We need a folding quadcopter for spraying crops. It's for contractors who treat small and steep fields where a tractor can't go. They drive out in a pickup, open the machine by the field, and fly load after load all day. Folded, it has to fit a space 1.2 m wide and 2 m long. One person should be able to open it, lock it and swap the battery by hand. The tank must lift out without tools for cleaning.

It carries 25 kg of liquid and sprays up to 10 L/min. The pilot has to be able to change the droplet size from the ground, because they go from herbicide to fungicide in one morning. Keep take-off mass under 70 kg. I want 8 minutes of hover with a full tank and a fifth of the charge left, and total lift of at least 1.8 times the loaded weight for gusts. Nothing but the feet may hang lower than 75 mm, because they land on stubble. It lives in dust, sun, fertiliser and pesticide, and gets hosed down every evening.

It must take the pack our customers already own: 14 cells, 53.2 V, 30 Ah, 10.2 kg, 237 mm wide, 139 mm deep and 312 mm high. The pack has a 24 mm groove up each narrow side, blade contacts under an overhanging head, and a small ramp on the head for a catch. We'll build about 300 drones a year. We're a small machining and assembly shop that buys in its motors and electronics. We can't lay up composites, and two people with hand tools do the assembly, so nothing should need a special rig to put together.

---

**What the rotors must lift**

The budget is 33.6 kg dry with the battery, so 58.6 kg with 25 kg of liquid. Adding up the pieces one by one gives a less friendly 38.4 kg, so I size for 63.5 kg. Each rotor then hovers at 63.5 × 9.81 / 4 = 156 N. Full thrust is 332 N a rotor, and that is the load case for arms, folds and frame.

**Propeller size decides the flight time**

A 43 inch propeller (1,092 mm) needs about 6.4 N m at 2,540 rpm in loaded hover, or 1.7 kW at the shaft. Four of them with motor losses draw about 148 A, and the spray gear adds 13 A. Four fifths of 30 Ah at 161 A lasts 8.9 minutes. A 36 inch propeller would be easier to stow, but hover power rises as the diameter falls. It would draw about 190 A and last 7.6 minutes, under the 8 asked for.

The bought outrunner is rated at 7 N m and peaks at 15 N m; full thrust takes 13.6 N m at 3,700 rpm. It drives the hub directly, with its shaft in two sealed stainless 6001 bearings. Dust and water can pass through the motor, so its windings, iron and magnets are coated.

**Four arms that must pass each other**

The rotors stand 1,480 mm apart across and 1,384 mm along, which leaves 292 mm between neighbouring discs. Each arm is 650 mm from fold to rotor, but the front and rear folds are only 548 mm apart. Arms folding flat would run into each other. I therefore roll each fold axis 23° about its arm. Front arms fold back and up, rear arms forward and down. Where a folded front arm passes the rear fold it is about 190 mm above it.

The tube is bought carbon, 50 × 2 mm, cut and drilled by its supplier. At the mouth of its root it carries 332 N × 544 mm = 181 N m, or 52 MPa. A 40 mm tube would see 84 MPa, also far below the 300 or more that carbon tube takes, but be only half as stiff.

**A fold with cables through its middle**

A single long pin would block the cable way. Two short 16 mm shoulder bolts leave 20 mm between the root's ears for power leads, signal lead and hose. Disc springs under the heads brake the fold with 7.5 N m, and an unlatched rear arm turns it with about 6.5 N m. It stays where it is let go on level ground, but a 4° slope uses up the margin; stronger springs have yet to be worked out.

An over-centre lever draws the arm against a stop. A loose locking pin would be simpler but would leave play. The stud pulls with 1.5 kN at 43 mm from the axis, a closing moment of 64 N m. Thrust presses the rear arms onto their stops but tries to fold the front ones: 332 N × 0.65 m × sin 23° = 84 N m. Above roughly 250 N of thrust the stud's first pull no longer covers this, and the arm leaves its stop. I estimate that the pull rises to 2.4 kN, or 200 MPa at the stud's 3.9 mm waist. The motor's torque also turns the front arms inward, with 13.6 N m × cos 23° = 13 N m. The first pull must therefore be raised above (84 + 13) / 0.043 = 2.3 kN, and stud and lever reckoned again. Loaded hover asks for only 40 N m. A spring pin locks the shut lever.

**A ladder that the tank drops through**

A closed centre plate would put the tank on top or underneath. Two side rails and two crossmembers leave an opening, so the sump hangs between the rails and the tank lifts straight out. The rails are 30 × 60 × 2 mm box. At the rear tank foot the bending is at most 332 N × 678 mm = 225 N m. With the 9 mm screw holes taken out, that gives 52 MPa.

The liquid sits 80 mm ahead of the middle and the battery 159 mm behind it. Their moments, 2.0 and 1.6 kg m, largely cancel when the tank is full.

The tank holds 27.5 L. It stands on four flat guides that let each foot stray 2 mm, since a large hollow moulding never comes out exact. Four thumb screws hold it. The battery slides down between keyed guides onto a floating blade socket, and a leaf spring snaps over its ramp.

**Droplets set by speed**

Pressure nozzles tie droplet size to flow and have to be changed by hand. Spinning discs separate the two. Each 80 mm disc has 48 grooves and teeth and turns at up to 12,000 rpm. At 5 L/min the liquid takes 0.083 kg/s × 1,257 rad/s × (0.04 m)² = 0.17 N m, against the motor's 0.18 N m. The discs hang on stalks under the rear motors. The stalks swing 90° either way against friction, so a knock along the arm turns them instead of breaking them.

**Blades that fold**

Each blade turns on a sleeve clamped by an M8 bolt. At 3,700 rpm it pulls 0.14 kg × 0.22 m × (387 rad/s)² ≈ 4.6 kN. Across the eye, (30 − 18.2) × 14.2 = 168 mm², that is 28 MPa. I estimate 35 MPa at the fluted neck. For PA6-GF30 in damp air that needs a fatigue test. Two rotors turn each way, so there are two hands of blade.

**How 300 a year shapes the pieces**

- Crossmembers, hinge seats, arm roots, hubs and leg sockets are milled from 6061. They have slanted faces, fits and threads that a casting would still need milled.
- Rails and crossbars are sawn and drilled 6063. The motor mount is sliced from an extruded profile: 1,200 pieces of 96 mm are only 115 m a year.
- Decks and straps are laser-cut 5052. Hoops are bent 25 × 2 mm tube.
- Guides, clips, clamps, stalks and blades repeat two to four times in each drone, so they are moulded in PA6-GF30 with draft. The covers are ASA for the sun.
- The tank is rotationally moulded HDPE, which suits a large hollow in small numbers.

**Current, cables and hoses**

The battery feeds a distribution board through two 35 mm² leads. Each arm carries two power leads and a signal lead inside; the rear arms add an 8 mm hose and the atomizer's cable. Grommets line the holes in the crossmembers, hinge seats and tubes. I estimate 455 A for 3 s at full thrust, above the pack's 400 A slow fuse but within the socket's 500 A peak. Lift of 1.8 times takes about 355 A; the pack's maker must still confirm its cut-off.

**Building it and looking after it**

Pressing in motor shafts, bearings and hinge bushes would take a press, so they slip in with 0.01 mm of play and are set in retaining compound. Spin-welding the tank's fittings would take a welder, so its moulder does that, and the decks come with press nuts and standoffs in place.

Rails are bonded and screwed to the crossmembers. Hinge seats, clips and guides follow, then the decks, legs, battery socket, arms and stalks. Covers, tank and battery come next. Blades go on last, after the motors' directions are checked. The tank comes off with four thumb screws, two hoses and three plugs.

**Check against the brief**

- 25 kg of liquid: met, in a 27.5 L tank.
- 10 L/min: two 5 L/min pumps; to be tested with the filter and valves in line, and at full disc speed, where the atomizer motors have only 7% of torque in hand.
- Droplet size from the ground: met in principle by disc speed; the range is to be tested.
- Under 70 kg: met at 58.6 kg by budget and 63.4 kg by the piece sum; to be weighed.
- 8 minutes: 8.9 by calculation at 63.5 kg; to be flown. At 70 kg it would fall just short.
- Lift of 1.8 times weight: not yet shown. The rotors give 4 × 332 / 623 = 2.1 times for about 3 s, but the latches first need their higher pull and the pack's cut-off must be confirmed. Rated torque holds only 1.1 times, and the blades still need their fatigue test.
- Folded 1.2 × 2 m: met, about 1.0 × 1.7 m with the blades swung along the arms.
- 75 mm clearance: met, 99 mm under the pumps' inlets.
- Opening, battery and tank by hand: no tools are needed, but one person's strength isn't shown to be enough; the hand forces are to be worked out and tested.
- The customers' pack: not shown. Guides, socket and catch are built round it, with 0.5 mm a side, but the model hangs it by shoulders 268 mm across that the brief doesn't mention. The buyer must confirm them; without them a shelf must carry the pack.
- Dust, chemicals and hosing: missed at the battery socket, which is open. Modules and plugs are sealed, the board and the rotors' motors are coated and the covers drain. Before release the socket must be sealed against water with the pack in or out. That takes a gasket for the 1 mm between the floating socket and the pack's head, and a cap for the empty socket; both have yet to be worked out. Then socket and motors must be hosed, and the whole drone tried in dust and chemicals.
- Sun: open. The covers are ASA, but UV-stabilised grades have yet to be chosen for tank, blades and other mouldings.
- 300 a year with hand tools: met, since our shop needs neither welder nor press; the retaining compound's hold in a hot motor has to be tested.

These weak spots stay open. Rated motor torque gives 170 N, only 9% over loaded hover; if the motors overheat in a day of full loads, larger ones must go in. There is no wired stop button; the radio disarms the motors and the battery's switch isolates them. The buyer has yet to say if that will do.

No sensor reports an open latch. That I don't accept, since thrust would fold a front arm with its blades turning. Before release the motors must be kept from arming unless every stud is in its hook and every lever locked, and this must be tried with each latch open and all blades off. The sensors at hook and catch, and their leads to the flight controller, have yet to be worked out.

Five required changes are not in the model yet: it still has the open battery socket, the 1.5 kN latch setting and the weak fold springs, and it lacks the arming lock on the latches and the UV-stabilised grades.

design.py (build123d, millimetres) builds the pieces and their assembly, and ends with product, the parts list, where each made piece names the folder of its shop programs. Its other words: bodies: what moves as one, the first standing still; joins: how the copies of a body hold; joints: a tree, each at 0 in the pose drawn; stops: copies that meet at the end of a range; cables: drawn only; order: each copy with the way it comes from, and how far; show: about six seconds of the product at work; limbs: a latch, tab or flap that bends as part of its piece; yearly: how many are made in a year; spec: the ratings, loads, sizes and flows of such a product; drives: what moves each axis; tools: tool points with their payload; balances: it walks, flies, swims or balances. Part 1 of 4:

FILE: design.py
"""Folding four-arm crop-spraying drone with a drop-in tank and two rotary atomizers. The nose points to -y."""

import functools
import math
from collections import namedtuple

from build123d import *


Bore = namedtuple("Bore", "at way d depth kind blind fine", defaults=("drill", False, None))  # kind: drill, flat, tap or ream; fine: a pitch
PITCH = {3: 0.5, 4: 0.7, 5: 0.8, 6: 1.0, 8: 1.25, 10: 1.5}
LEAD_IN = 0.3
X, Y, Z = Vector(1, 0, 0), Vector(0, 1, 0), Vector(0, 0, 1)
BOTH = (1, -1)


def polar(radius, angle):
    return Vector(radius, 0, 0).rotate(Axis.Z, angle)


def slope(angle):
    return math.tan(math.radians(angle))


# Skeleton. Heights count from the arm plane.
ARM_PLANE = 492
PIVOT_X, PIVOT_Y = 242, 274
ARM_ANGLE, ARM_LENGTH = 40, 650
HINGE_ROLL, FOLD = 23, 123  # front arms fold back and up, rear arms forward and down
ROTOR_ANGLES = (125, 49.5, 122, 53)
ROTOR_SENSE = (1, -1, 1, -1)

# Frame. What sits on a crossmember has its origin in the crossmember's middle, with +y away from the tank.
RAIL_X, RAIL_W, RAIL_H, RAIL_WALL, RAIL_HALF = 185, 30, 60, 2, 231
CROSS_W, CROSS_HALF, CROSS_WALL, CROSS_FLOOR, CROSS_PAD = 70, 225, 3, 7, 6
FRAME_TOP = RAIL_H / 2
SHOULDER_Y = RAIL_HALF - PIVOT_Y
SPIGOT_LENGTH, SPIGOT_PLAY, SPIGOT_FLANGE, BOND_GAP = 57, 0.8, 4, 0.1  # the rail's inside strays by 0.7; epoxy fills the play
NODE_X, NODE_Y, BAY_X, POCKET_R = 115, 29, (117, 181), 8.5
DUCT_X, DUCT_D, DUCT_HOLE = 150, 25, 28  # cable way along each rail
RAIL_SCREW_Y, RAIL_SCREW_Z, RAIL_NUT_D = (186, 218), 16, 6
SOCKET_SCREWS = [(167, -20), (143, -20)]
DECK_SCREWS = [(sx * NODE_X, sy * NODE_Y) for sx in BOTH for sy in BOTH]
NOSE_SCREWS, TAIL_SCREWS = ([(s * x, y) for x, y in ((NODE_X, NODE_Y), other) for s in BOTH] for other in ((185, 26), (90, -2)))
WEEP_D, BAY_WEEP, BELLY_WEEPS = 5, (DUCT_X, 18), [(s * 110, y) for s in BOTH for y in (4, 90)]  # drain holes

# Fold hinge: origin on the pivot, x along the open arm, +y the side to which it folds.
TUBE_D, TUBE_WALL, TUBE_START, TUBE_OVERHANG = 50, 2, 28, 62
TUBE_BOLT_X, TUBE_BOLT_HALF, BOLT_SLEEVE_D = 70, 26.5, 6  # a nylon sleeve parts the bolt from the carbon and the leads
ROOT_HALF, ROOT_BLOCK, ROOT_END, EAR_R, EAR_T = 28, (25, 40), 106, 16, 18
ROOT_DUCT_D, ROOT_DUCT_END = 36, 24.5
LUG_GAP, LUG_HALF, LUG_REACH = 13.6, 22, 9
SEAT_HALF, SEAT_GAP, SEAT_END, SEAT_FILLET, SEAT_POCKET = 36, 29.1, 38, 6.5, 2.5
BASE_ANGLE, BASE_OUT, BASE_IN, BASE_HALF, BASE_BACK = 36, -38, -29.5, 24, -30  # the seat's foot
BASE = Rot(0, 0, BASE_ANGLE)
SEAT_SCREWS = [(y, s * z) for y, z in ((17, 13), (-16, 8.5)) for s in BOTH]
SEAT_DOWELS = [(s * 18, 0) for s in BOTH]
SEAT_DUCT_D, SEAT_DUCT_DEPTH, DOWEL_D, DOWEL_LENGTH, DOWEL_IN = 22, 34, 6, 16, 9
BUSH_D, BUSH_SLIP, PIVOT_D, PIVOT_PILOT, PIVOT_THREAD = 18, 0.01, 16, 5, 10  # each pivot bears up to 5.6 kN at full thrust
PIVOT_SPRING_H, PIVOT_WASHER_T = 2.05, 1  # two disc springs brake the fold with 7.5 N m; a rear arm's weight turns it with 6.5
# The latch pulls with 2.4 kN at full thrust
HOOK, LEVER_PIVOT, SHORT_PIN = Vector(24, -42), Vector(84, -42), Vector(110, -38.5)  # shut: 7.7 degrees and 0.16 mm past dead centre
CATCH, CATCH_D, CATCH_THREAD, CATCH_STROKE = LEVER_PIVOT + polar(15, -12), 4, 6, 5  # a spring pin locks the shut lever from below
HOOK_HALF, HOOK_THROAT, LEVER_HALF, STUD_SLOT, PIN_D, TRUNNION_D = 12, 5.5, 13, 10, 9.95, 6
LEVER_OPEN, LEVER_TAIL, HANDLE_X, HANDLE_HALF = 70, 12.7, 126, 8
STUD_SPAN = (SHORT_PIN - HOOK).length
STUD_LENGTH, STUD_HEX, STUD_AF, STUD_THREAD, STUD_WAIST, STUD_FINE = 98, (19, 79), 8, 16, 3.9, 0.5

# Drive: origin where the motor's axis meets the tube's, x outward.
MOUNT_X, MOUNT_STEP, MOUNT_D, MOUNT_SLIT = (-58, 38), -32, 57, 4
MOUNT_TOP, MOUNT_BRIDGE, MOUNT_FOOT, MOUNT_FLANGE = 47, -31, -43, 5
MOUNT_TOP_HALF, MOUNT_NECK_HALF, MOUNT_FOOT_HALF, MOUNT_LUG_HALF = 40, 25, 22, 8
CLAMP_SCREWS = [(-24, -33), (18, -33)]
KEY_PAD, PILOT_D, PILOT_H = 31, 34, 2.5  # a screw in the pad keys the mount to the tube; the pilot centres the motor
MOTOR_SCREWS = [(sx * 22, sy * 34) for sx in BOTH for sy in BOTH]
MOTOR_D, MAGNET_BORE, STATOR_D, STATOR_BORE = 122, 118, 111, 36
BASE_T, STATOR_Z, RING_Z, BEARING_Z = 6, (58, 73), (51, 81), (55, 71)
SHAFT_D, BEARING_D, BEARING_W, BEARING_SEAT_D = 12, 28, 8, 28.01  # bearing 6001 in an H7 seat
BELL_Z, BELL_CEILING, BELL_RIM, BELL_TOP = 78, 84, 87, 92
BELL_VENTS, VENT_LENGTH, VENT_W, VENT_FLOOR = 18, 14, 8, 83
SHAFT_SEAT_D, SHAFT_HEAD_D, SHAFT_HEAD_T, SHAFT_SLIP, SHAFT_SHORT = 16, 20, 3, 0.01, 0.3
COOLING_R, COOLING_D, COOLING_ANGLES = 38, 14, (0, 28, 90, 152, 180, 208, 270, 332)
HUB_SCREWS = [(sx * 9, sy * 19) for sx in BOTH for sy in BOTH]
HUB_FOOT, HUB_POST, HUB_WING, HUB_W, HUB_POCKET, CAP_PLATE_T = 5, 20, 10, 26, 24, 5
BLADE_PLANE, BLADE_PIVOT, BLADE_WASHER_T, BLADE_SWING = 115, 38, 0.9, 101.6  # the 1 mm washers are squeezed
BLADE_ROOT_W, BLADE_ROOT_T, TONGUE_X = 30, 14.2, (26, 78)  # at full thrust the eye bears 28 MPa and the neck 35; in hover 13 and 22
SLEEVE_D, SLEEVE_LENGTH = 18, BLADE_ROOT_T + 2 * BLADE_WASHER_T  # the blade turns on a sleeve that its bolt clamps
HUB_TOP = BLADE_PLANE + BLADE_ROOT_T / 2 + BLADE_WASHER_T
WING_TOP = BLADE_PLANE - BLADE_ROOT_T / 2 - BLADE_WASHER_T
# 43 x 14 inch propeller: distance from the pivot, leading edge, trailing edge, twist, thickness, camber
BLADE_ROWS = [(8, 12.5, -12.5, 0, 10.6, 0), (22, 13.5, -13.5, 0, 10.8, 0), (38, 17, -17, 2, 10.4, 0.1), (64, 22, -26, 9, 7.8, 0.8),
              (95, 27, -42, 14, 5.6, 1.8), (127, 29, -54, 15, 4.6, 2.5), (165, 29, -52, 14, 4.5, 2.5),
              (215, 29, -45, 12, 4.5, 2.3), (275, 28, -38, 10, 4.4, 2), (340, 26, -30, 8.5, 4, 1.7),
              (400, 22, -23, 7.5, 3.5, 1.3), (460, 15, -16, 6.5, 2.8, 0.9), (508, 6, -10, 6, 1.8, 0.4)]
TRAILING_EDGE = 0.8
FLUTES, FLUTE_W = [(-9.3, 6, 58), (-3.1, 11, 72), (3.1, 11, 78), (9.3, 6, 78), (13.8, 36, 68)], 1.2  # y, from, to
FLUTE_TOP, FLUTE_RAMP, FLUTE_TWIST = 4, [(0, 8), (0, 5.5), (60, 1), (100, 1), (100, 8)], 5
ESC_X, ESC_TOP, ESC_NOSE, ESC_PORT_X, ESC_PORT_D, HOSE_PORT_X, HOSE_PORT = (-202, -84), 58, -63, -142, 20, -84, (32, 16)
STRAP_X, STRAP_W, STRAP_T, STRAP_SCREW_Z, STRAP_TOP = (-169, -115), 14, 1.5, 20, 27
LAMP_SCREW_X, SPOT_FACE = 52, 0.3

# Atomizer stalk: origin on its pivot.
STALK_X, STALK_Z, STALK_SWING, STALK_WALL = 7, -88, 90, 3
STALK_ROWS = [(14, 28, 4), (-112, 34, 12), (-148, 50, 22), (-166, 51, 22.5)]  # height, width, corner radius
STALK_RIB_X, STALK_RIB_ROWS = 5, [(-18, 0.7, 14), (-26, 0.8, 17), (-140, 1.9, 20)]  # height, half thickness, reach
STALK_LEAN = math.degrees(math.atan((STALK_ROWS[1][1] - STALK_ROWS[0][1]) / 2 / (STALK_ROWS[0][0] - STALK_ROWS[1][0])))
STALK_FACE = STALK_ROWS[0][1] / 2 + STALK_ROWS[0][0] * slope(STALK_LEAN)
KNUCKLE_R, KNUCKLE_Y, LEDGE_Y, LEDGE_Z, BRACKET_T, FRICTION_T = 14, (-4, 22), 34, 14.7, 5, 1.6
STALK_WASHER_Y, STALK_WASHER_T, STALK_SPRING_H, KNUCKLE_THREAD = KNUCKLE_Y[1] + FRICTION_T + STALK_WALL, 1.6, 0.9, 14
BRACKET_SCREWS = [(sx * 22, sy * 16) for sx in BOTH for sy in BOTH]
ATOMIZER_Z, ATOMIZER_D, ATOMIZER_SCREW_Z, SPOUT_R = (-225, -149), 44, -158, 14
DISC_D, DISC_TOP, DISC_H, DISC_HUB_D, DISC_TEETH, DISC_RIB = 80, -229, 9, 14, 48, 1.2
DISC_SHAFT_D, DISC_SEAT_D, DISC_FLAT, DISC_STUD, LARGE_WASHER_T = 10, 8, 3.2, 9, 1.2

# Legs. A hoop lies in its own xy plane, the feet on y = 0.
LEG_D, LEG_WALL, LEG_BEND_R, LEG_LEAN, LEG_RAKE = 25, 2, 60, 10, 20
FOOT_X, FOOT_Y, FOOT_D, FOOT_LENGTH = 251, 256, 34, 44
LEG_CORNERS = [(102, 96), (180, 0), (318, 0), (373, 116)]  # hump, heel, toe, knee
LEG_SHORT, SOCKET_D, SOCKET_LENGTH, SOCKET_BOLT_Z, GUSSET_X, GUSSET_W = 26, 34, 76, -50, 38, 22
BAR_HEIGHT, BAR_D, BAR_WALL, BAR_SHORT = 177, 16, 1.5, 15
TEE_WALL, TEE_HALF, TEE_LENGTH, TEE_GAP, TEE_FLANGE, TEE_PAD = 3, 27, 52, 0.25, 3.5, 11.5
TEE_EARS, TEE_BOLT_X = [(26, 18), (21, -18)], 43

# Arm clips and guides
CLIP_REACH, CLIP_W, CLIP_WEB, CLIP_FOOT, CLIP_SCREWS = 170, 38, 3.5, 4, (-70, -44)
CLIP_WALL, CLIP_BORE, CLIP_MOUTH, CLIP_AIM = 4.5, TUBE_D + 3, 43.4, 14  # it holds 105 N, with the fold's brake 150; a rear arm pulls with 21
CLIP_SET = 0.16  # degrees by which the slanting tube stops short of the clip's centre
JAW_X, JAW_Y, JAW_OPEN, JAW_DRAFT, BEAD_X, BEAD_D = -25.5, 13.6, 5.6, 0.6, 15.5, 7
JAW_TIP, JAW_HALF, JAW_POCKETS = BEAD_X + BEAD_D / 2, 33, 4
DRAFT, WALL = 1, 2.5
TANK_GUIDE_X, TANK_GUIDE_Y, TANK_GUIDE, TANK_GUIDE_SCREW = 182, (-135, 14), (32, 68), 22
TANK_FEET, TANK_PLAY = [(s * TANK_GUIDE_X, y) for s in BOTH for y in TANK_GUIDE_Y], 2  # each foot may stray so far with moulding and heat
TANK_SCREW_LENGTH, TANK_SCREW_HOLE = 90, 5 + 2 * TANK_PLAY  # finger-tight screws through the rails hold the tank down
BATTERY_SIZE, BATTERY_Y, BATTERY_TOP, BATTERY_SHOULDER = (237, 139, 312), 159, 90, 134  # 14S 30 Ah pack
BATTERY_GUIDE, BATTERY_PLAY = (138, 66), 0.5
BATTERY_GROOVE, KEY_HALF, KEY_POINT = 24, 30, 25  # the guide's pointed key finds the pack's groove from 11 mm off
BATTERY_GUIDE_H = RAIL_X - RAIL_W / 2 - BATTERY_SIZE[0] / 2 - BATTERY_PLAY
BATTERY_GUIDE_SCREWS = [(sx * 48, sy * 19) for sx in BOTH for sy in BOTH]
PLUG_TOP, CONTACT_X, CONTACT_Y = 52, range(-33, 34, 6), (-22, 6)
PLUG_Y, PLUG_BACK, PLUG_LEAD_Z, MAIN_LEAD_D, HEAD_HALF = sum(CONTACT_Y) / 2, 18, 41, 11, 56
PLUG_SCREWS = [(sx * 50, PLUG_Y + sy * 20) for sx in BOTH for sy in BOTH]
DAMPER_D, DAMPER_HOLE, DAMPER_LIP, DAMPER_GRIP = 14, 11, 2.5, 3  # sleeved rubber grommets carry the battery socket and the pump plate
DAMPER_H = 2 * DAMPER_LIP + DAMPER_GRIP
NUB_Z, NUB_W, NUB_H = (61, 70), 10, 3  # a leaf spring snaps over this ramp on the pack's head
LEAF_T, LEAF_W, LEAF_BEND_R, LEAF_TOE, LEAF_KNEE, LEAF_TAB, LEAF_FLARE, LEAF_OPEN = 0.8, 20, 3.2, 44, 84, 12, 30, 6
LEAF_X, LEAF_WINDOW = HEAD_HALF + BATTERY_PLAY, (NUB_Z[0] - 1, NUB_Z[1] + 0.5)
LEAF_SCREWS = [(49, s * 5) for s in BOTH]

# Tank
TANK_WALL, TANK_EDGE, TANK_SEAT, TANK_FLOOR = 3, 6, 58, -309
TANK_PLAN = [(186, 58), (200, 44), (200, -10), (190, -28), (190, -100), (200, -118), (200, -147), (162, -186), (121, -208), (112, -250)]
TANK_SIDE = [(70, 146), (-15, 149), (-110, 142), (-226, 124), (-260, 96)]
TANK_FRONT = [(210, 101), (140, 160)]
TANK_ROWS = [(TANK_SEAT, 136, -225, 44, 48), (-168, 127, -197, 38, 22), (TANK_FLOOR, 96, -146, 20, 20)]  # z, half width, front, back, front corner
BACK_CORNER = 22
GROOVE_ROWS = [(-262, 108), (-110, 126), (-15, 133), (70, 134)]  # y, floor
GROOVE_HALF = 26
FILLER, FILLER_Z, FILLER_BOSS, FILLER_HOLE = (108, -18), 151, [(61, 0), (70, -11), (72, -40)], 104
NECK_D, NECK_H, NECK_BORE, STRAINER_SEAT = 118, 24, 94, 20
NECK_STARTS, NECK_LEAD, NECK_ROOT, NECK_GROOVE, NECK_PLAY = 3, 24, 112, 4, 0.4  # square thread: the cap is off in under a turn
CAP_D, CAP_SKIRT, CAP_WALL, CAP_DOME, CAP_LUGS, CAP_TURN = 125, 23, 3, 6, 6, 330
CAP_BORE, CLAW_Z, CLAW_ANGLE = 119, -20, 24
GASKET_D, GASKET_BORE, GASKET_T, GASKET_FREE, GASKET_LIP = 110, 98, 2, 3, 1.5
VENT_STEM_D, VENT_SKIRT_D, AIR_HOLES, AIR_HOLE_D, AIR_HOLE_R = 6, 22, 6, 3, 7  # 42 mm2 for 10 L of air a minute
OUTLET, DRAIN, FLOAT = (0, -66), (-62, -112), (50, -105)  # outlet and level switch
TANK_BOSSES, TANK_BOSS_D, TANK_BOSS_FLANGE, TANK_BOSS_T = [(sx * 62, y) for sx in BOTH for y in (-76, -6)], 12, 22, 4
SHEET, BEND_R = 2, 2
PUMP_PLATE_T = DAMPER_GRIP  # on its grommets it swings at about 25 Hz, below the rotors and pumps
PUMP_PLATE_Z = TANK_FLOOR - TANK_BOSS_T - DAMPER_LIP - PUMP_PLATE_T
PUMP_Y, PUMP_DROP, PUMP_SCREW_X, PUMP_PORT_X, METER_Y, METER_SCREW_X = 44, 30, (48, 84), 118, 50, 9

# Covers. Plans are right halves, from the tip back.
NOSE_BELT = [(90, 181), (161, 145), (181, 80), (204, 48)]
NOSE_TAIL = [(204, -76), (167, -80), (126, -62), (116, -21)]
NOSE_FLOOR = [(83, 164), (150, 123), (172, 70), (198, 45)]
# A tier of a roof: rows of y, half width at its top, height
NOSE_TIERS = [[(186, 220, 36), (50, 220, 42), (-86, 220, 41)],
              [(186, 122, 52), (50, 150, 63), (-86, 168, 60)],
              [(186, 88, 54), (80, 101, 88), (-26, 113, 102)]]
TAIL_BELT = [(104, 138), (172, 104), (188, 48)]
TAIL_TAIL = [(188, -22), (174, -38), (68, -38), (68, 24)]
TAIL_FLOOR = [(98, 130), (164, 98), (183, 46)]
TAIL_TIERS = [[(143, 200, 39), (50, 200, 43), (-43, 200, 43)],
              [(143, 104, 60), (50, 114, 77), (-43, 120, 79)]]
FLANK, COVER_DRAFT, COVER_HEIGHT, COVER_OPENING_Y, BELLY, SEAM = 30, 2, 110, 39.5, -45, 1
SEAL_FREE, SIDE_SEAL_W, SIDE_SEAL_FREE, LEAD_WINDOW = 1.5, 8, 6, [(26, 0), (23, PLUG_TOP)]  # foam and rubber close the seams
TURRET, TURRET_R, TURRET_TOP = (163, 42), 19, 102
CAMERA_Z, CAMERA_WINDOW, CAMERA_SCREW_X = -23, (84, 26), 49
DECK_Z = -FRAME_TOP - SHEET
DECK_TONGUE = [(122, -35), (122, 35)]  # decks
NOSE_DECK = [*DECK_TONGUE, (176, 35), (176, 54), (164, 74), (146, 118), (128, 128)]
TAIL_DECK = [*DECK_TONGUE, (150, 35), (150, 96), (94, 124)]
MAST_HALF, MAST_Y, MAST_TOP, MAST_LIP, NOSE_SCREW = 32, 132, 46, 174, (0, 167)
BELLY_SCREWS = [(s * x, y) for x, y in ((96, -14), (84, 116)) for s in BOTH]
RADAR_X, RADAR_SCREW_X, RADAR_FLANGE, SADDLE_T = -70, 36, 6, 2  # the terrain radar hangs under the rear crossbar, with nothing in its beam
FLOOR_PORT, FLOOR_PORT_D, PAD_T = (0, 72), 10, 2
NOSE_WHIP, TAIL_WHIP = (-70, 150), (-60, 100)  # radio antennas, clear of the decks
BOARD_SIZE, BOARD_T, BOARD_Y, BOARD_LIFT = (140, 70), 2.0, 80, 10  # distribution board
BOARD_SCREWS = [(sx * 64, sy * 29) for sx in BOTH for sy in BOTH]
DRIVE_PLUGS, PLUG_PITCH, PLUG_HOLE = [(-32, -8), (32, -8), (50, -8), (-50, -8)], 13, 6.3  # 6 mm solder pins
AUX_PLUGS, AUX_PITCH, AUX_HOLE = [(-48, 22), (48, 22)], 5, 2.3  # 2 mm solder pins
MAIN_TERMINALS, TERMINAL_PITCH, TERMINAL_HOLE, TERMINAL_H = [(-13, 0), (13, 0)], 10.5, 4.3, 10  # M8 screw terminals on four 4 mm pins
PIN_PLAY, LUG_T, LUG_OFFSET, LUG_H = 0.3, 3, 16, 17
# Cased modules on the decks: place and size
MODULES = {"Flight controller": ((0, 70), (72, 48, 18)), "CAN hub": ((92, 86), (58, 40, 15)),
           "Positioning unit": ((-92, 86), (58, 40, 17)), "Radio receiver": ((0, 113), (50, 28, 14)),
           "Power module": ((-112, 76), (54, 40, 15)), "Spray controller": ((112, 76), (54, 40, 15))}


# ---------------------------------------------------------------- frames

def spot(frame, *point):
    return (frame * Pos(*point)).position


def heading(frame, way):
    return spot(frame, way) - frame.position


def facing(at, out):
    """A place whose z points along out, as a screw's head does."""
    return Plane(Vector(at), z_dir=Vector(out)).location


def hinge(side, rise):
    """The fold's frame on a crossmember; rise is 1 where the arm folds upward."""
    along, across = polar(1, ARM_ANGLE), polar(1, ARM_ANGLE - 90)
    along, across = Vector(side * along.X, along.Y), Vector(side * across.X, across.Y, rise * slope(HINGE_ROLL))
    return Plane((side * PIVOT_X, 0, 0), x_dir=along, z_dir=along.cross(across)).location


def leg_point(height):
    knee = Vector(LEG_CORNERS[-1])
    return knee + Vector(-slope(LEG_RAKE), 1) * (height - knee.Y)


def leg_frame(sx, sy, height):
    """On a leg at that height of its hoop: z up the leg, x toward the other hoop."""
    hoop, point, up = HOOPS[sx < 0], leg_point(height), polar(1, 90 + LEG_RAKE)
    up = heading(hoop, Vector(sx * sy * up.X, up.Y))
    inward = X * -sx
    return Plane(spot(hoop, sx * sy * point.X, point.Y), x_dir=inward - up * inward.dot(up), z_dir=up).location


def clip_frame(corner):
    """Centred on the folded tube: x away from the rail, y away from the arm plane, z along the tube."""
    (sx, sy), folded = CORNERS[corner], HINGES[corner] * Rot(0, 0, FOLD + CLIP_SET)
    along = heading(folded, X)
    along = Vector(0, along.Y, along.Z) * (sx * -1)
    return Plane(spot(folded, CLIP_REACH, 0, 0), x_dir=X * sx, z_dir=along).location


CORNERS = [(-1, -1), (1, -1), (1, 1), (-1, 1)]
BODY = Pos(0, 0, ARM_PLANE)
NOSE, TAIL = BODY * Rot(0, 0, 180) * Pos(0, PIVOT_Y, 0), BODY * Pos(0, PIVOT_Y, 0)
ENDS = (NOSE, TAIL)
HINGES = [ENDS[sy > 0] * hinge(sx * sy, -sy) for sx, sy in CORNERS]
DRIVES = [Plane(spot(h, ARM_LENGTH, 0, 0), x_dir=heading(h, X), z_dir=Z).location for h in HINGES]
ROTORS = [Pos(d.position) * Rot(0, 0, angle) for d, angle in zip(DRIVES, ROTOR_ANGLES)]
BLADES = [r * Rot(0, 0, turn) * Pos(BLADE_PIVOT, 0, BLADE_PLANE) for r in ROTORS for turn in (0, 180)]
STUDS = [h * Plane(HOOK, x_dir=SHORT_PIN - HOOK, z_dir=Z).location for h in HINGES]
KNUCKLES = [d * Pos(STALK_X, 0, STALK_Z) * Rot(0, 0, turn) for d, turn in zip(DRIVES[2:], (0, 180))]
STALKS = [k * Pos(0, KNUCKLE_Y[1] + FRICTION_T + STALK_FACE, 0) * Rot(STALK_LEAN, 0, 0) for k in KNUCKLES]
HOOPS = [Rot(0, 0, turn) * Pos(FOOT_X, 0, FOOT_D / 2) * Rot(0, -LEG_LEAN, 0) * Plane.YZ.location for turn in (0, 180)]
LEG_HEIGHT = (ARM_PLANE - FRAME_TOP - FOOT_D / 2) / math.cos(math.radians(LEG_LEAN))
LEG_END = leg_point(LEG_HEIGHT) - polar(LEG_SHORT, 90 + LEG_RAKE)
SOCKETS = [leg_frame(sx, sy, LEG_HEIGHT) for sx, sy in CORNERS]
TEE_SKEW = math.degrees(math.asin(heading(SOCKETS[0], Z).X))
TEES = [leg_frame(sx, sy, BAR_HEIGHT) * Rot(90, 0, 0) * Rot(0, 0, TEE_SKEW) for sx, sy in CORNERS]
BAR_HALF = abs(TEES[0].position.X) - BAR_SHORT
BARS = [tee * Pos(BAR_HALF + BAR_SHORT, 0, 0) for tee in TEES[::2]]
RADAR_SEATS = [Pos(BARS[1].position + X * (RADAR_X + s * RADAR_SCREW_X)) for s in BOTH]
CLIP_BACK = abs(clip_frame(0).position.X) - RAIL_X - RAIL_W / 2
CLIPS = [clip_frame(k) * Rot(0, sx * DRAFT, 0) * Rot(0, 0, CLIP_AIM) for k, (sx, sy) in enumerate(CORNERS)]
TANK_GUIDES = [BODY * Pos(*p, FRAME_TOP) for p in TANK_FEET]
BATTERY_GUIDES = [BODY * Plane((s * (RAIL_X - RAIL_W / 2), BATTERY_Y, 0), x_dir=Y * -s, z_dir=X * -s).location for s in BOTH]
RAILS = [BODY * Pos(s * RAIL_X, 0, 0) for s in BOTH]
NECK = BODY * Pos(*FILLER, FILLER_Z) * Rot(0, 0, 40)
CAP = NECK * Pos(0, 0, NECK_H + GASKET_T)
PUMPS = [BODY * Pos(0, PUMP_Y, PUMP_PLATE_Z - PUMP_DROP) * Rot(0, 0, turn) for turn in (0, 180)]
METER = BODY * Pos(0, METER_Y, PUMP_PLATE_Z + PUMP_PLATE_T)
LEAF = TAIL * Pos(0, PLUG_Y, 0) * Rot(0, 0, 180)
BOARD = TAIL * Pos(0, BOARD_Y, DECK_Z + BOARD_LIFT)
CHIN = (NOSE_BELT[0][1] - NOSE_FLOOR[0][1]) / -BELLY
CAMERA = Plane((0, NOSE_BELT[0][1] + CHIN * CAMERA_Z, CAMERA_Z), x_dir=-X, z_dir=(0, 1, -CHIN)).location
CLIP_SCREW_PLACES = [clip_frame(k) * facing((CLIP_FOOT - CLIP_BACK, y, -2 * sx), X) for k, (sx, sy) in enumerate(CORNERS) for y in CLIP_SCREWS]
TANK_GUIDE_SCREW_PLACES = [g * Pos(0, s * TANK_GUIDE_SCREW, WALL) for g in TANK_GUIDES for s in BOTH]
BATTERY_GUIDE_SCREW_PLACES = [g * Pos(x, y, WALL) for g in BATTERY_GUIDES for x, y in BATTERY_GUIDE_SCREWS]


# ---------------------------------------------------------------- features

def rod(at, way, d, length):
    return Solid.make_cylinder(d / 2, length, Plane(Vector(at), z_dir=Vector(way)))


def taper(at, way, d0, d1, length):
    return Solid.make_cone(d0 / 2, d1 / 2, length, Plane(Vector(at), z_dir=Vector(way)))


def block(xs, ys, zs):
    """A box between the given limits; one number stands for as much to each side."""
    (x0, x1), (y0, y1), (z0, z1) = (sorted(v) if isinstance(v, tuple) else (-v, v) for v in (xs, ys, zs))
    return Solid.make_box(x1 - x0, y1 - y0, z1 - z0, Plane((x0, y0, z0)))


def cut(*shapes):
    add(list(shapes), mode=Mode.SUBTRACT)


def outline(corners, plane=Plane.XY):
    """A sketch through corners (x, y) or (x, y, radius)."""
    with BuildSketch() as sketch:
        points = [tuple(c)[:2] for c in corners]
        Polygon(*(points if area(points) > 0 else points[::-1]), align=None)
        for x, y, radius in (c for c in map(tuple, corners) if len(c) == 3 and c[2]):
            fillet(sketch.vertices().sort_by_distance((x, y, 0))[0], radius)
    return plane * sketch.face()


def area(points):
    return sum(a[0] * b[1] - b[0] * a[1] for a, b in zip(points, [*points[1:], points[0]])) / 2


def whole(half):
    """A right half and its mirror image."""
    return [*half, *((-x, *rest) for x, *rest in reversed(half))]


def inset(points, by):
    """A polygon with each side moved inward."""
    corners, sense, moved = [Vector(p) for p in points], math.copysign(1, area(points)), []
    for before, here, after in zip([corners[-1], *corners], corners, [*corners[1:], corners[0]]):
        a, b = (Z.cross(side).normalized() * sense for side in (here - before, after - here))
        moved.append(tuple(here + (a + b) * (by / (1 + a.dot(b))))[:2])
    return moved


def level(z):
    return Plane.XY.offset(z)


def turned(profile):
    """Revolves corners (radius, z) about z."""
    revolve(outline(profile, Plane.XZ), Axis.Z)


def coil(profile, lead, angle=360):
    """Corners (radius, z) swept along a right-hand helix."""
    section = outline(profile, Plane.XZ)
    radius, _, z = section.center()
    return Solid.sweep(section, Edge.make_helix(lead, lead * angle / 360, radius, center=(0, 0, z)), is_frenet=True)


def drill(bores):
    """Cuts holes. Threads are plain; a blind one has its core hole two pitches deeper; threads and fits have a lead-in."""
    holes = []
    for bore in bores:
        (at, way, d, depth, kind, blind, _), (core, deep) = bore, core_hole(bore)
        mouth = [(d / 2 + LEAD_IN, 0), (d / 2, LEAD_IN)] if kind in ("tap", "ream") else [(d / 2, 0)]
        point = [(core / 2, depth), (core / 2, deep), (0, deep + 0.3 * core)] if blind else [(0, depth)]
        holes.append(facing(at, way) * Solid.revolve(outline([(0, 0), *mouth, (d / 2, depth), *point], Plane.XZ), 360, Axis.Z))
    cut(*holes)


def pitch_of(bore):
    return bore.fine or PITCH[bore.d]


def core_hole(bore):
    """Diameter and depth of the drill that goes before a tap or reamer."""
    if bore.kind == "tap":
        return round(bore.d - pitch_of(bore) + 0.01, 1), bore.depth + 2 * pitch_of(bore)
    return bore.d - (0.2 if bore.d < 13 else 0.5) * (bore.kind == "ream"), bore.depth


def under(screws, piece, d, depth, skip, kind="drill", blind=False):
    """Holes in a piece for screws that are placed in the product; each begins skip below the head."""
    places = [piece.inverse() * screw for screw in screws]
    return [Bore(spot(p, 0, 0, -skip), heading(p, -Z), d, depth, kind, blind) for p in places]


def well(at, way, d, height, wall=0.0):
    """The drafted hollow in which a screw head sits on a floor at 'at'; with wall, its outside."""
    start = Vector(at) + Vector(way) * (WALL - wall)
    return taper(start, way, d + 2 * wall, d + 2 * wall + 2 * height * slope(DRAFT), height)


# ---------------------------------------------------------------- covers

def roof_screws(nose):
    return [(*p, FRAME_TOP) for p in (NOSE_SCREWS if nose else TAIL_SCREWS)] + [(*NOSE_SCREW, MAST_TOP)] * nose


@functools.cache
def roof_body(nose, wall=0.0):
    """An upper cover as one solid; with wall, the room inside it."""
    plan = whole(NOSE_BELT + NOSE_TAIL if nose else TAIL_BELT + TAIL_TAIL)
    with BuildPart() as body:
        for tier in NOSE_TIERS if nose else TAIL_TIERS:
            loft([outline(inset(whole([(half + (top + 10) * slope(FLANK), -10), (half, top)]), wall), Plane.XZ.offset(-y)) for y, half, top in tier])
        loft([outline(inset(plan, wall + z * slope(COVER_DRAFT)), level(z)) for z in (SEAM - wall, COVER_HEIGHT)], ruled=True, mode=Mode.INTERSECT)
        if nose:
            d, height = 2 * (TURRET_R - wall), TURRET_TOP - wall - FRAME_TOP
            add([taper((s * TURRET[0], TURRET[1], FRAME_TOP), Z, d + 2 * height * slope(COVER_DRAFT), d, height) for s in BOTH])
            fillet(body.edges().group_by(Axis.Z)[-1], 4 - wall)
        cut(*(well(at, Z, 6.4, 60, wall) for at in roof_screws(nose)))
    return body.part


def roof_openings(nose):
    """Room for the crossmember, the hinge seats and the battery leads, and the screw holes."""
    with BuildPart() as openings:
        extrude(outline([(-100, -1), (COVER_OPENING_Y, -1), (COVER_OPENING_Y - 0.5, FRAME_TOP), (-100, FRAME_TOP)], Plane.YZ), CROSS_HALF, both=True)
        if nose:
            for s in BOTH:
                extrude(outline([(-28, FRAME_TOP), (8, FRAME_TOP), (-2, 35), (-22, 35)], Plane.YZ.offset(s * NOSE_TAIL[0][0])), 2 * WALL, both=True)
        else:
            extrude(outline(whole(LEAD_WINDOW), Plane.XZ), -CROSS_W / 2)
        add([rod(Vector(at) - Z, Z, 3.4, WALL + 1) for at in roof_screws(nose)])
    return openings.part


def upper_cover(nose):
    with BuildPart() as cover:
        add(roof_body(nose))
        cut(roof_body(nose, WALL))
        cut(roof_openings(nose))
    return cover.part


def make_nose_cover():
    return upper_cover(True)


def make_rear_housing():
    return upper_cover(False)


@functools.cache
def belly_body(nose, wall=0.0):
    """A lower cover as one solid; with wall, the room inside it. Its tongue runs between the leg sockets."""
    belt, floor = (NOSE_BELT, NOSE_FLOOR) if nose else (TAIL_BELT, TAIL_FLOOR)
    belt = whole([*belt, (belt[-1][0] - 5, 30), (130, 30), (130, -42)])
    floor = whole([*floor, (floor[-1][0] - 4, 31.5), (128.5, 31.5), (128.5, -40.5)])
    floor = [tuple(Vector(a) + (Vector(b) - Vector(a)) * (wall / -BELLY))[:2] for a, b in zip(floor, belt)]
    across = wall * math.hypot(1, CHIN)
    with BuildPart() as body:
        loft([outline(inset(floor, across), level(BELLY + wall)), outline(inset(belt, across))], ruled=True)
        cut(*(well((*p, DECK_Z), -Z, 7, 20, wall) for p in BELLY_SCREWS))
    return body.part


def belly_openings(nose):
    with BuildPart() as openings:
        extrude(outline([(-100, 1), (COVER_OPENING_Y, 1), (COVER_OPENING_Y - 0.5, -FRAME_TOP - 0.5), (-100, -FRAME_TOP - 0.5)], Plane.YZ), CROSS_HALF, both=True)
        add([rod((*p, DECK_Z + 1), -Z, 3.4, WALL + 1) for p in BELLY_SCREWS])
        holes = [(NOSE_WHIP, 3.4)] if nose else [(TAIL_WHIP, 3.4), (FLOOR_PORT, FLOOR_PORT_D)]
        add([rod((*p, BELLY), Z, d, WALL + 1) for p, d in holes + [(p, WEEP_D) for p in BELLY_WEEPS]])
    return openings.part


def camera_window():
    """The side core that forms the window in the chin."""
    with BuildPart() as window:
        with BuildSketch(Plane((0, CAMERA.position.Y - 10, CAMERA_Z + 0.5), x_dir=X, z_dir=Y)):
            RectangleRounded(*CAMERA_WINDOW, 3)
        extrude(amount=60, taper=-DRAFT)
    return window.part


CHIN_BORES = [Bore(spot(CAMERA, s * CAMERA_SCREW_X, 0, 0), heading(CAMERA, -Z), 3.4, WALL + 1) for s in BOTH]


def lower_cover(nose):
    with BuildPart() as cover:
        add(belly_body(nose))
        cut(belly_body(nose, WALL))
        cut(belly_openings(nose))
        if nose:
            cut(camera_window())
            drill(CHIN_BORES)
    return cover.part


def make_chin_cover():
    return lower_cover(True)


def make_tail_cover():
    return lower_cover(False)


# ---------------------------------------------------------------- tank

@functools.cache
def tank_body(wall=0.0):
    """The tank as one solid; with wall, the room for the liquid."""
    edge, sections = TANK_EDGE - wall, []
    for k, (z, half, front, back, corner) in enumerate(TANK_ROWS):
        plan = whole([(half - corner, front), (half, front + corner), (half, back - BACK_CORNER), (half - BACK_CORNER, back)])
        floor = z == TANK_FLOOR
        plan = inset(plan, wall * (0.8 if floor else 1))
        sections.append(outline([(*p, 14 - wall) for p in plan], level(z + wall * floor + 12 * (k == 0))))
    with BuildPart() as sump:
        loft(sections, ruled=True)
        fillet(sump.edges().group_by(Axis.Z)[0], 10 - wall)
    with BuildPart() as body:
        loft([outline(inset(whole(TANK_PLAN), wall + h * slope(COVER_DRAFT)), level(TANK_SEAT + h)) for h in (wall, COVER_HEIGHT)], ruled=True)
        side = [(TANK_SIDE[0][0], 0), *TANK_SIDE, (TANK_SIDE[-1][0], 0)]
        extrude(outline(inset(side, wall), Plane.YZ), 300, both=True, mode=Mode.INTERSECT)
        extrude(outline(inset(whole([(TANK_FRONT[0][0], 0), *TANK_FRONT]), wall), Plane.XZ), 300, both=True, mode=Mode.INTERSECT)
        fillet(body.edges(), edge)
        groove = [outline(inset(whole([(GROOVE_HALF, z), (GROOVE_HALF + 40, z + 40)]), -wall), Plane.XZ.offset(-y)) for y, z in GROOVE_ROWS]
        loft(groove, ruled=True, mode=Mode.SUBTRACT)
        with Locations((*FILLER, FILLER_Z)):
            add(filler_boss(wall))
        add(sump.part)
        ledge = body.faces().filter_by(Plane.XY).sort_by(Axis.Z)[1]
        fillet(ledge.inner_wires()[0].edges(), TANK_EDGE - TANK_WALL + wall)
    return body.part


def filler_boss(wall):
    with BuildPart() as boss:
        rim, flank, foot = inset(whole(FILLER_BOSS), wall)[:3]
        turned([(0, -wall), (*rim, 10 - wall), flank, foot, (0, foot[1])])
    return boss.part


BOSS_PLACES = [*((*p, TANK_FLOOR) for p in TANK_BOSSES), *((*p, TANK_SEAT) for p in TANK_FEET)]
TANK_BORES = [*(Bore((*p, TANK_FLOOR), Z, d, TANK_WALL + 1) for p, d in ((OUTLET, 22), (DRAIN, 22), (FLOAT, 10))),
              *(Bore(at, Z, TANK_BOSS_D, TANK_WALL + 1) for at in BOSS_PLACES)]


def make_tank():
    with BuildPart() as tank:
        add(tank_body())
        cut(tank_body(TANK_WALL))
        cut(rod((*FILLER, FILLER_Z), -Z, FILLER_HOLE, TANK_WALL + 1))
        drill(TANK_BORES)
    return tank.part


NECK_OUTSIDE = [(NECK_D / 2 - 1.5, NECK_H), (NECK_D / 2, NECK_H - 1.5), (NECK_D / 2, 0)]
NECK_INSIDE = [(NECK_BORE / 2 + 2, NECK_H), (NECK_BORE / 2 + 2, STRAINER_SEAT), (NECK_BORE / 2, STRAINER_SEAT), (NECK_BORE / 2, -TANK_WALL)]


def make_filler_neck():
    """Spin-welded into the tank."""
    low, high = (NECK_H + GASKET_T + CLAW_Z + s * NECK_GROOVE / 2 for s in (-1, 1))
    groove = coil([(NECK_ROOT / 2, low), (CAP_D / 2, low), (CAP_D / 2, high), (NECK_ROOT / 2, high)], NECK_LEAD, 360 / NECK_STARTS)
    with BuildPart() as neck:
        turned([*NECK_OUTSIDE, (FILLER_HOLE / 2 - 0.1, 0), (FILLER_HOLE / 2 - 0.1, -TANK_WALL), *reversed(NECK_INSIDE)])
        for k in range(1 - NECK_STARTS, NECK_STARTS):
            with Locations((0, 0, k * NECK_LEAD / NECK_STARTS)), PolarLocations(0, NECK_STARTS):
                cut(groove)
    return neck.part


@functools.cache
def cap_body():
    """The cap as one solid; z = 0 is the face that presses the gasket."""
    top, inner, outer, claw = CAP_WALL + CAP_DOME, NECK_ROOT / 2, CAP_BORE / 2 + 0.3, CLAW_Z + NECK_GROOVE / 2 - NECK_PLAY
    with BuildPart() as lug:
        extrude(outline([(42, -CAP_SKIRT), (69, -CAP_SKIRT), (68.5, -2, 4), (56, top + 4, 3), (47, top + 4, 2), (42, top - 1)], Plane.XZ), CAP_WALL, both=True)
        extrude(outline(whole([(2.2, -CAP_SKIRT), (1.7, top + 4)]), Plane.YZ), CAP_D, mode=Mode.INTERSECT)
    with BuildPart() as body:
        turned([(0, -CAP_SKIRT), (CAP_D / 2, -CAP_SKIRT), (CAP_D / 2 - 0.3, CAP_WALL, 1.5), (49, CAP_WALL), (45, top, 3), (0, top)])
        with PolarLocations(0, CAP_LUGS, start_angle=CLAW_ANGLE / 2 + 180 / CAP_LUGS):
            add(lug.part)
        with PolarLocations(0, NECK_STARTS):  # slots outside the gasket, through which the mould forms the claws
            cut(coil([(inner, claw), (outer, claw), (outer + 0.3, top), (inner - 0.3, top)], NECK_LEAD, CLAW_ANGLE))
    return body.part


def make_filler_cap():
    """Three claws run in the neck's thread. Air comes in through a ring of holes, which the valve's skirt covers from inside."""
    lip, tip, (low, high) = (GASKET_BORE + 1) / 2, NECK_ROOT / 2 + NECK_PLAY, (CLAW_Z + s * (NECK_GROOVE / 2 - NECK_PLAY) for s in (-1, 1))
    with BuildPart() as cap:
        add(cap_body())
        hollow = [(0, -CAP_SKIRT), (CAP_BORE / 2 + 0.25, -CAP_SKIRT), (CAP_BORE / 2, 0), (lip, 0), (lip, -GASKET_LIP), (lip - 2, -GASKET_LIP), (lip - 2, 0),
                  (lip - 6, CAP_DOME), (0, CAP_DOME)]
        revolve(outline(hollow, Plane.XZ), Axis.Z, mode=Mode.SUBTRACT)
        with PolarLocations(0, NECK_STARTS):
            add(coil([(tip, low), (CAP_BORE / 2 + 1, low), (CAP_BORE / 2 + 1, high), (tip, high)], NECK_LEAD, CLAW_ANGLE))
        with BuildSketch(level(CAP_DOME)):
            Circle(VENT_STEM_D / 2)
            with PolarLocations(AIR_HOLE_R, AIR_HOLES):
                Circle(AIR_HOLE_D / 2)
        extrude(amount=CAP_WALL, mode=Mode.SUBTRACT)
    return cap.part


# ---------------------------------------------------------------- blades

def airfoil(x, lead, trail, twist, thick, camber):
    """A blade's section: round at the leading edge (+y), cut off square at the trailing edge."""
    def point(s, side):
        half = 5 * (thick - 0.3 * TRAILING_EDGE) * (0.297 * math.sqrt(s) - 0.126 * s - 0.352 * s ** 2 + 0.284 * s ** 3 - 0.103 * s ** 4)  # NACA four-digit
        z = 4 * camber * s * (1 - s) + side * (half + s * TRAILING_EDGE / 2)
        return Vector(x, lead + (trail - lead) * s, 0).rotate(Axis.X, twist) + Z * z

    stations = [(k / 8) ** 2 for k in range(9)]
    points = [point(s, 1) for s in reversed(stations)] + [point(s, -1) for s in stations[1:]]
    return Face(Wire([Edge.make_spline(points, parameters=list(range(len(points)))), Edge.make_line(points[-1], points[0])]))


def blade_flutes():
    # Lengthwise flutes in the underside keep the thick root free of voids
    with BuildPart() as flutes:
        with BuildSketch(level(FLUTE_TOP)):
            for y, first, last in FLUTES:
                with Locations(((first + last) / 2, y)):
                    SlotOverall(last - first, FLUTE_W)
        extrude(amount=-BLADE_ROOT_T, taper=-COVER_DRAFT)
        extrude(outline(FLUTE_RAMP, Plane.XZ).rotate(Axis.X, FLUTE_TWIST), BLADE_ROOT_W, both=True, mode=Mode.SUBTRACT)
    return flutes.part


@functools.cache
def make_blade_ccw():
    """The root runs out into the airfoil as a tongue. Blades are weighed and fitted in pairs within 0.2 g."""
    half, (start, tip) = BLADE_ROOT_W / 2, TONGUE_X
    with BuildPart() as blade:
        with BuildSketch():
            Circle(half)
            add(outline([(0, -half), (start, -half, 40), (tip, -4, 3), (tip, 4, 3), (start, half, 40), (0, half)]))
        extrude(amount=BLADE_ROOT_T / 2, taper=COVER_DRAFT)
        extrude(outline([(start, BLADE_ROOT_T / 2), (tip, 1.2), (tip, BLADE_ROOT_T)], Plane.XZ), BLADE_ROOT_W, both=True, mode=Mode.SUBTRACT)
        mirror(about=Plane.XY)
        loft([airfoil(*row) for row in BLADE_ROWS])
        cut(blade_flutes())
        cut(rod((0, 0, -BLADE_ROOT_T), Z, SLEEVE_D + 0.2, 2 * BLADE_ROOT_T))
    return blade.part


def mirrored(piece, plane):
    with BuildPart() as other:
        add(piece)
        mirror(about=plane, mode=Mode.REPLACE)
    return other.part


def make_blade_cw():
    # Rotors 2 and 4 must turn clockwise, so their blades are plain mirror images, with the wide edge on the other side
    return mirrored(make_blade_ccw(), Plane.XZ)


# ---------------------------------------------------------------- legs

LEG_PATH = whole([tuple(LEG_END)[:2], *reversed(LEG_CORNERS)])
LEG_BOLT_PLACES, LEG_NUT_PLACES = ([socket * facing((0, s * sx * sy * (SOCKET_D / 2 - 1.5), SOCKET_BOLT_Z), Y * s * sx * sy) for socket, (sx, sy) in zip(SOCKETS, CORNERS)]
                                   for s in (-1, 1))
SOCKET_SCREW_PLACES = [ENDS[sy > 0] * Pos(sx * sy * x, y, CROSS_FLOOR - FRAME_TOP) for sx, sy in CORNERS for x, y in SOCKET_SCREWS]
LEG_BORES = under(LEG_BOLT_PLACES[1:3], HOOPS[0], 5.2, LEG_D + 1, 2.5)
BAR_BORES = under([place * Pos(0, 0, BAR_D / 2) for place in (*(tee * Pos(TEE_BOLT_X, 0, 0) for tee in TEES[2:]), *RADAR_SEATS)], BARS[1], 3.4, BAR_D, 0)


def make_leg_hoop():
    with BuildPart() as hoop:
        with BuildLine() as path:
            FilletPolyline(*LEG_PATH, radius=LEG_BEND_R)
        with BuildSketch(Plane(LEG_END, z_dir=polar(1, LEG_RAKE - 90))):
            Circle(LEG_D / 2)
            Circle(LEG_D / 2 - LEG_WALL, mode=Mode.SUBTRACT)
        sweep(path=path.wire())
        drill(LEG_BORES)
    return hoop.part


def make_crossbar():
    with BuildPart() as bar:
        with BuildSketch(Plane.YZ):
            Circle(BAR_D / 2)
            Circle(BAR_D / 2 - BAR_WALL, mode=Mode.SUBTRACT)
        extrude(amount=BAR_HALF, both=True)
        drill(BAR_BORES)
    return bar.part


SOCKET_CROSS_BORES = [Bore((0, s * SOCKET_D / 2, SOCKET_BOLT_Z), Y * -s, *hole) for s in BOTH for hole in ((14, 1.5, "flat"), (5.2, 6))]


def socket_bores(corner):
    return under(SOCKET_SCREW_PLACES[2 * corner:2 * corner + 2], SOCKETS[corner], 6, 15, CROSS_FLOOR, "tap", True)


def leg_socket(corner):
    """Its z runs up the leg; the top is cut to lie under the crossmember."""
    with BuildPart() as socket:
        with BuildSketch(level(-SOCKET_LENGTH)) as plan:
            Circle(SOCKET_D / 2)
            Rectangle(GUSSET_X, GUSSET_W, align=(Align.MIN, Align.CENTER))
            fillet(plan.vertices().filter_by_position(Axis.X, 1, SOCKET_D / 2), 11)
            fillet(plan.vertices().group_by(Axis.X)[-1], 3)
        extrude(amount=SOCKET_LENGTH + 12)
        split(bisect_by=Plane((0, 0, 0), z_dir=heading(SOCKETS[corner].inverse(), -Z)))
        extrude(outline([(SOCKET_D / 2, -SOCKET_LENGTH), (GUSSET_X, -24), (GUSSET_X, -SOCKET_LENGTH)], Plane.XZ), SOCKET_D, both=True, mode=Mode.SUBTRACT)
        mouth = (0, 0, -SOCKET_LENGTH)
        cut(rod(mouth, Z, LEG_D + 0.2, SOCKET_LENGTH - LEG_SHORT), taper(mouth, Z, LEG_D + 1.2, LEG_D - 0.8, 1))
        drill(socket_bores(corner) + SOCKET_CROSS_BORES)
    return socket.part


def make_leg_socket_a():
    return leg_socket(0)


def make_leg_socket_b():
    return leg_socket(1)


def tee_body():
    """Half a tee clamp as one solid: the bar along x, the leg near y, the joint face toward -z."""
    leg, bar = LEG_D / 2 + TEE_WALL, BAR_D / 2 + TEE_WALL
    lean = Plane.XY.rotated((0, 0, -TEE_SKEW))
    with BuildPart() as body:
        revolve(outline([(0, -TEE_HALF), (leg, 1 - TEE_HALF), (leg, TEE_HALF - 1), (0, TEE_HALF)], lean), Axis((0, 0, 0), lean.y_dir))
        revolve(outline([(0, 0), (TEE_LENGTH, 0), (TEE_LENGTH - 1, bar), (0, bar)]), Axis.X)
        extrude(outline([(4, 23), (29, 25, 6), (38, 6), (38, -6), (24, -25, 6), (-4, -24)]), TEE_FLANGE, taper=COVER_DRAFT)
        add(taper((TEE_BOLT_X, 0, 0), Z, 10, 9, TEE_PAD))
        split(bisect_by=level(TEE_GAP))
    return body.part


@functools.cache
def make_tee_half_a():
    up = polar(1, 90 - TEE_SKEW)
    with BuildPart() as half:
        add(tee_body())
        cut(rod(up * -40, up, LEG_D, 80))
        cut(rod((0, 0, 0), X, BAR_D, TEE_LENGTH + 1))
        cut(*(taper((*p, 0), Z, 3.8, 3.4, TEE_PAD) for p in (*TEE_EARS, (TEE_BOLT_X, 0))))
    return half.part


def make_tee_half_b():
    return mirrored(make_tee_half_a(), Plane.XY)


def make_foot_sleeve():
    end, rim = FOOT_LENGTH / 2, FOOT_D / 2
    side = [(LEG_D / 2, end), (rim - 2, end, 1), (rim - 1.6, end - 9), (rim - 0.2, end - 11, 1)]
    with BuildPart() as sleeve:
        turned([*side, (rim, 0), *((r, -z, *rest) for r, z, *rest in reversed(side))])
    return sleeve.part


# ---------------------------------------------------------------- frame

RAIL_SCREW_PLACES = [BODY * facing((sx * (RAIL_X + RAIL_W / 2), sy * y, sz * RAIL_SCREW_Z), X * sx) for sx, sy in CORNERS for y in RAIL_SCREW_Y for sz in BOTH]
RAIL_NUT_PLACES = [*(p * Pos(0, 0, -CLIP_FOOT) for p in CLIP_SCREW_PLACES), *(p * Pos(0, 0, -WALL) for p in TANK_GUIDE_SCREW_PLACES + BATTERY_GUIDE_SCREW_PLACES)]
TANK_SCREW_PLACES = [BODY * facing((*p, -FRAME_TOP), -Z) for p in TANK_FEET]

RAIL_BORES = [bore for places, d in ((RAIL_SCREW_PLACES, 5.5), (RAIL_NUT_PLACES, RAIL_NUT_D), (TANK_GUIDES + TANK_SCREW_PLACES, TANK_SCREW_HOLE))
              for bore in under([p for p in places if p.position.X > 0], RAILS[0], d, RAIL_WALL + 1, 0)]


@functools.cache
def make_side_rail_a():
    with BuildPart() as rail:
        with BuildSketch(Plane.XZ):
            RectangleRounded(RAIL_W, RAIL_H, RAIL_WALL)
            Rectangle(RAIL_W - 2 * RAIL_WALL, RAIL_H - 2 * RAIL_WALL, mode=Mode.SUBTRACT)
        extrude(amount=RAIL_HALF, both=True)
        drill(RAIL_BORES)
    return rail.part


def make_side_rail_b():
    return mirrored(make_side_rail_a(), Plane.YZ)


def crossmember_bores(rise):
    """Holes from above, from below, through the side walls, and in the two ends."""
    nose = rise > 0
    top = [Bore((*p, FRAME_TOP), -Z, 3, 8.5, "tap", True) for p in (NOSE_SCREWS if nose else TAIL_SCREWS[:2])]
    if not nose:
        through = ((PLUG_SCREWS, 5), (TAIL_SCREWS[2:], 3), ([(-x, PLUG_Y + y) for x, y in LEAF_SCREWS], 3))
        top += [Bore((*p, FRAME_TOP), -Z, d, CROSS_PAD, "tap") for places, d in through for p in places]
    below = [Bore((*p, -FRAME_TOP), Z, 4, 10, "tap", True) for p in DECK_SCREWS]
    below += [Bore((s * x, y, -FRAME_TOP), Z, 6.6, CROSS_FLOOR) for s in BOTH for x, y in SOCKET_SCREWS]
    below += [Bore((s * BAY_WEEP[0], BAY_WEEP[1], -FRAME_TOP), Z, WEEP_D, CROSS_FLOOR) for s in BOTH]
    ducts = [Bore((s * DUCT_X, -CROSS_W / 2 - 1, 0), Y, DUCT_HOLE, CROSS_W + 2, "flat") for s in BOTH]
    ends = under(RAIL_SCREW_PLACES[8:], TAIL, 5, 9.5, RAIL_WALL + BOND_GAP, "tap", True)
    for side in BOTH:
        foot = hinge(side, rise) * BASE
        way = heading(foot, -X)
        ends += [Bore(spot(foot, BASE_OUT, 0, 0), way, SEAT_DUCT_D, SEAT_DUCT_DEPTH, "drill", True)]
        ends += [Bore(spot(foot, BASE_OUT, *p), way, 6, 13, "tap", True) for p in SEAT_SCREWS]
        ends += [Bore(spot(foot, BASE_OUT, *p), way, DOWEL_D, DOWEL_IN + 2, "ream", True) for p in SEAT_DOWELS]
    return top, below, ducts, ends


def seat_plane(side, rise):
    """The end face of a crossmember, on which a hinge seat stands."""
    foot = hinge(side, rise) * BASE
    return Plane(spot(foot, BASE_OUT, 0, 0), z_dir=heading(foot, X))


def crossmember(rise):
    """A ribbed beam, closed on top so that no liquid stands in it, with a spigot for each rail and a slanted face for each hinge seat."""
    half, inner, stub, rib = CROSS_W / 2, CROSS_W / 2 - CROSS_WALL, RAIL_X - RAIL_W / 2, 2 * (BAY_X[0] - NODE_X)
    ribs = [-NODE_X, 0, NODE_X] if rise > 0 else [-NODE_X, -NODE_X / 2, NODE_X / 2, NODE_X]
    spigot_w, spigot_h = (side - 2 * RAIL_WALL - SPIGOT_PLAY for side in (RAIL_W, RAIL_H))
    with BuildPart() as member:
        extrude(outline(whole([(CROSS_HALF, half), (CROSS_HALF, SHOULDER_Y - 1), (stub, SHOULDER_Y - 1), (stub, -half, POCKET_R)])), FRAME_TOP, both=True)
        split(bisect_by=Plane((0, SHOULDER_Y, 0), z_dir=Y))
        for side in BOTH:
            split(bisect_by=seat_plane(side, rise), keep=Keep.BOTTOM)
        with BuildSketch(Plane.XZ.offset(-SHOULDER_Y)):  # each lies against the rail's screwed wall
            with GridLocations(2 * (RAIL_X - BOND_GAP) + SPIGOT_PLAY, 0, 2, 1):
                RectangleRounded(spigot_w, spigot_h, 1.5)
        extrude(amount=SPIGOT_LENGTH)
        chamfer(member.edges().group_by(Axis.Y)[0], 1)
        with BuildSketch(Plane.XZ.offset(-SHOULDER_Y)):
            with GridLocations(2 * stub, 0, 2, 1):
                RectangleRounded(RAIL_W - 2, spigot_h - 2 * SPIGOT_FLANGE, POCKET_R)
                SlotOverall(1.6 * RAIL_W, 2 * POCKET_R + 2)
        extrude(amount=SPIGOT_LENGTH, mode=Mode.SUBTRACT)
        with BuildSketch(level(-FRAME_TOP)):
            for left, right in zip(ribs, ribs[1:]):
                with Locations(((left + right) / 2, 0)):
                    RectangleRounded(right - left - rib, 2 * inner, POCKET_R)
        extrude(amount=RAIL_H - CROSS_WALL, mode=Mode.SUBTRACT)
        if rise < 0:  # pads under the battery socket and the housing's screws
            add([block(NODE_X / 2, inner, (FRAME_TOP - CROSS_PAD, FRAME_TOP)), *(rod((*p, FRAME_TOP), -Z, 8, CROSS_PAD) for p in TAIL_SCREWS[2:])])
        with BuildSketch(level(CROSS_FLOOR - FRAME_TOP)):  # bays in which the cables turn into the arms
            with GridLocations(sum(BAY_X), 0, 2, 1):
                RectangleRounded(BAY_X[1] - BAY_X[0], 2 * inner, POCKET_R)
        extrude(amount=RAIL_H, mode=Mode.SUBTRACT)
        for bores in crossmember_bores(rise):
            drill(bores)
    return member.part


def make_front_crossmember():
    return crossmember(1)


def make_rear_crossmember():
    return crossmember(-1)


@functools.cache
def clip_body():
    """The arm clip as one solid, centred on the tube that it holds and open toward x: two square, beaded jaws on a web and a foot."""
    widen, low, lip = CLIP_W * slope(JAW_DRAFT), -CLIP_W / 2, (CLIP_MOUTH + BEAD_D) / 2
    back, ring = -CLIP_BACK + low * slope(DRAFT), CLIP_BORE + 2 * CLIP_WALL
    with BuildPart() as clip:
        side = [(back, -80, 2), (back + 8, -80, 2), (-24.5, -46, 12), (-24.5, 0), (-29.8, 3), (-38, 32, 1.5), (-42, 32, 1.5), (back + 6, -20, 2), (back, -24)]
        extrude(outline(side, level(low).rotated((0, 0, -CLIP_AIM))), CLIP_W, taper=DRAFT)
        cut(block((CLIP_FOOT - CLIP_BACK, 30), 90, (low + CLIP_WEB, CLIP_W)).rotate(Axis.Y, -DRAFT).rotate(Axis.Z, -CLIP_AIM))
        add(taper((0, 0, low), Z, ring, ring - 2 * widen, CLIP_W))
        extrude(outline([(0, 0), (2 * BEAD_X, -2 * lip), (ring, 0), (2 * BEAD_X, 2 * lip)]), CLIP_W, both=True, mode=Mode.SUBTRACT)
        for s in BOTH:
            head = [(-6, s * CLIP_MOUTH / 2), (JAW_TIP, s * CLIP_MOUTH / 2, BEAD_D / 2), (JAW_TIP, s * JAW_HALF, 1), (-6, s * (ring / 2 - 1))]
            extrude(outline(head, level(low)), CLIP_W, taper=JAW_DRAFT)
        cut(taper((0, 0, low), Z, CLIP_BORE, CLIP_BORE + 2 * widen, CLIP_W))
    return clip.part


def jaw_pockets():
    """The side cores that hollow out the jaws' ends and leave ribs between them."""
    pitch, middle = (CLIP_W - 2) / JAW_POCKETS, (CLIP_BORE + CLIP_WALL) / 2
    with BuildPart() as core:
        for x, height, width in ((JAW_TIP + 1, 4.8, pitch - 2), (6, 1.4, pitch - 2.6)):
            with BuildSketch(Plane.YZ.offset(x)):
                Rectangle(height, width)
        loft()
    return [Pos(0, s * middle, pitch * (k + 0.5 - JAW_POCKETS / 2)) * core.part for s in BOTH for k in range(JAW_POCKETS)]


CLIP_BORES = under(CLIP_SCREW_PLACES[:2], CLIPS[0], 4.5, CLIP_FOOT + 2, -1)


@functools.cache
def make_arm_clip_b():
    with BuildPart() as clip:
        add(clip_body())
        cut(*jaw_pockets())
        drill(CLIP_BORES)
    return clip.part


def make_arm_clip_a():
    return mirrored(make_arm_clip_b(), Plane.XY)
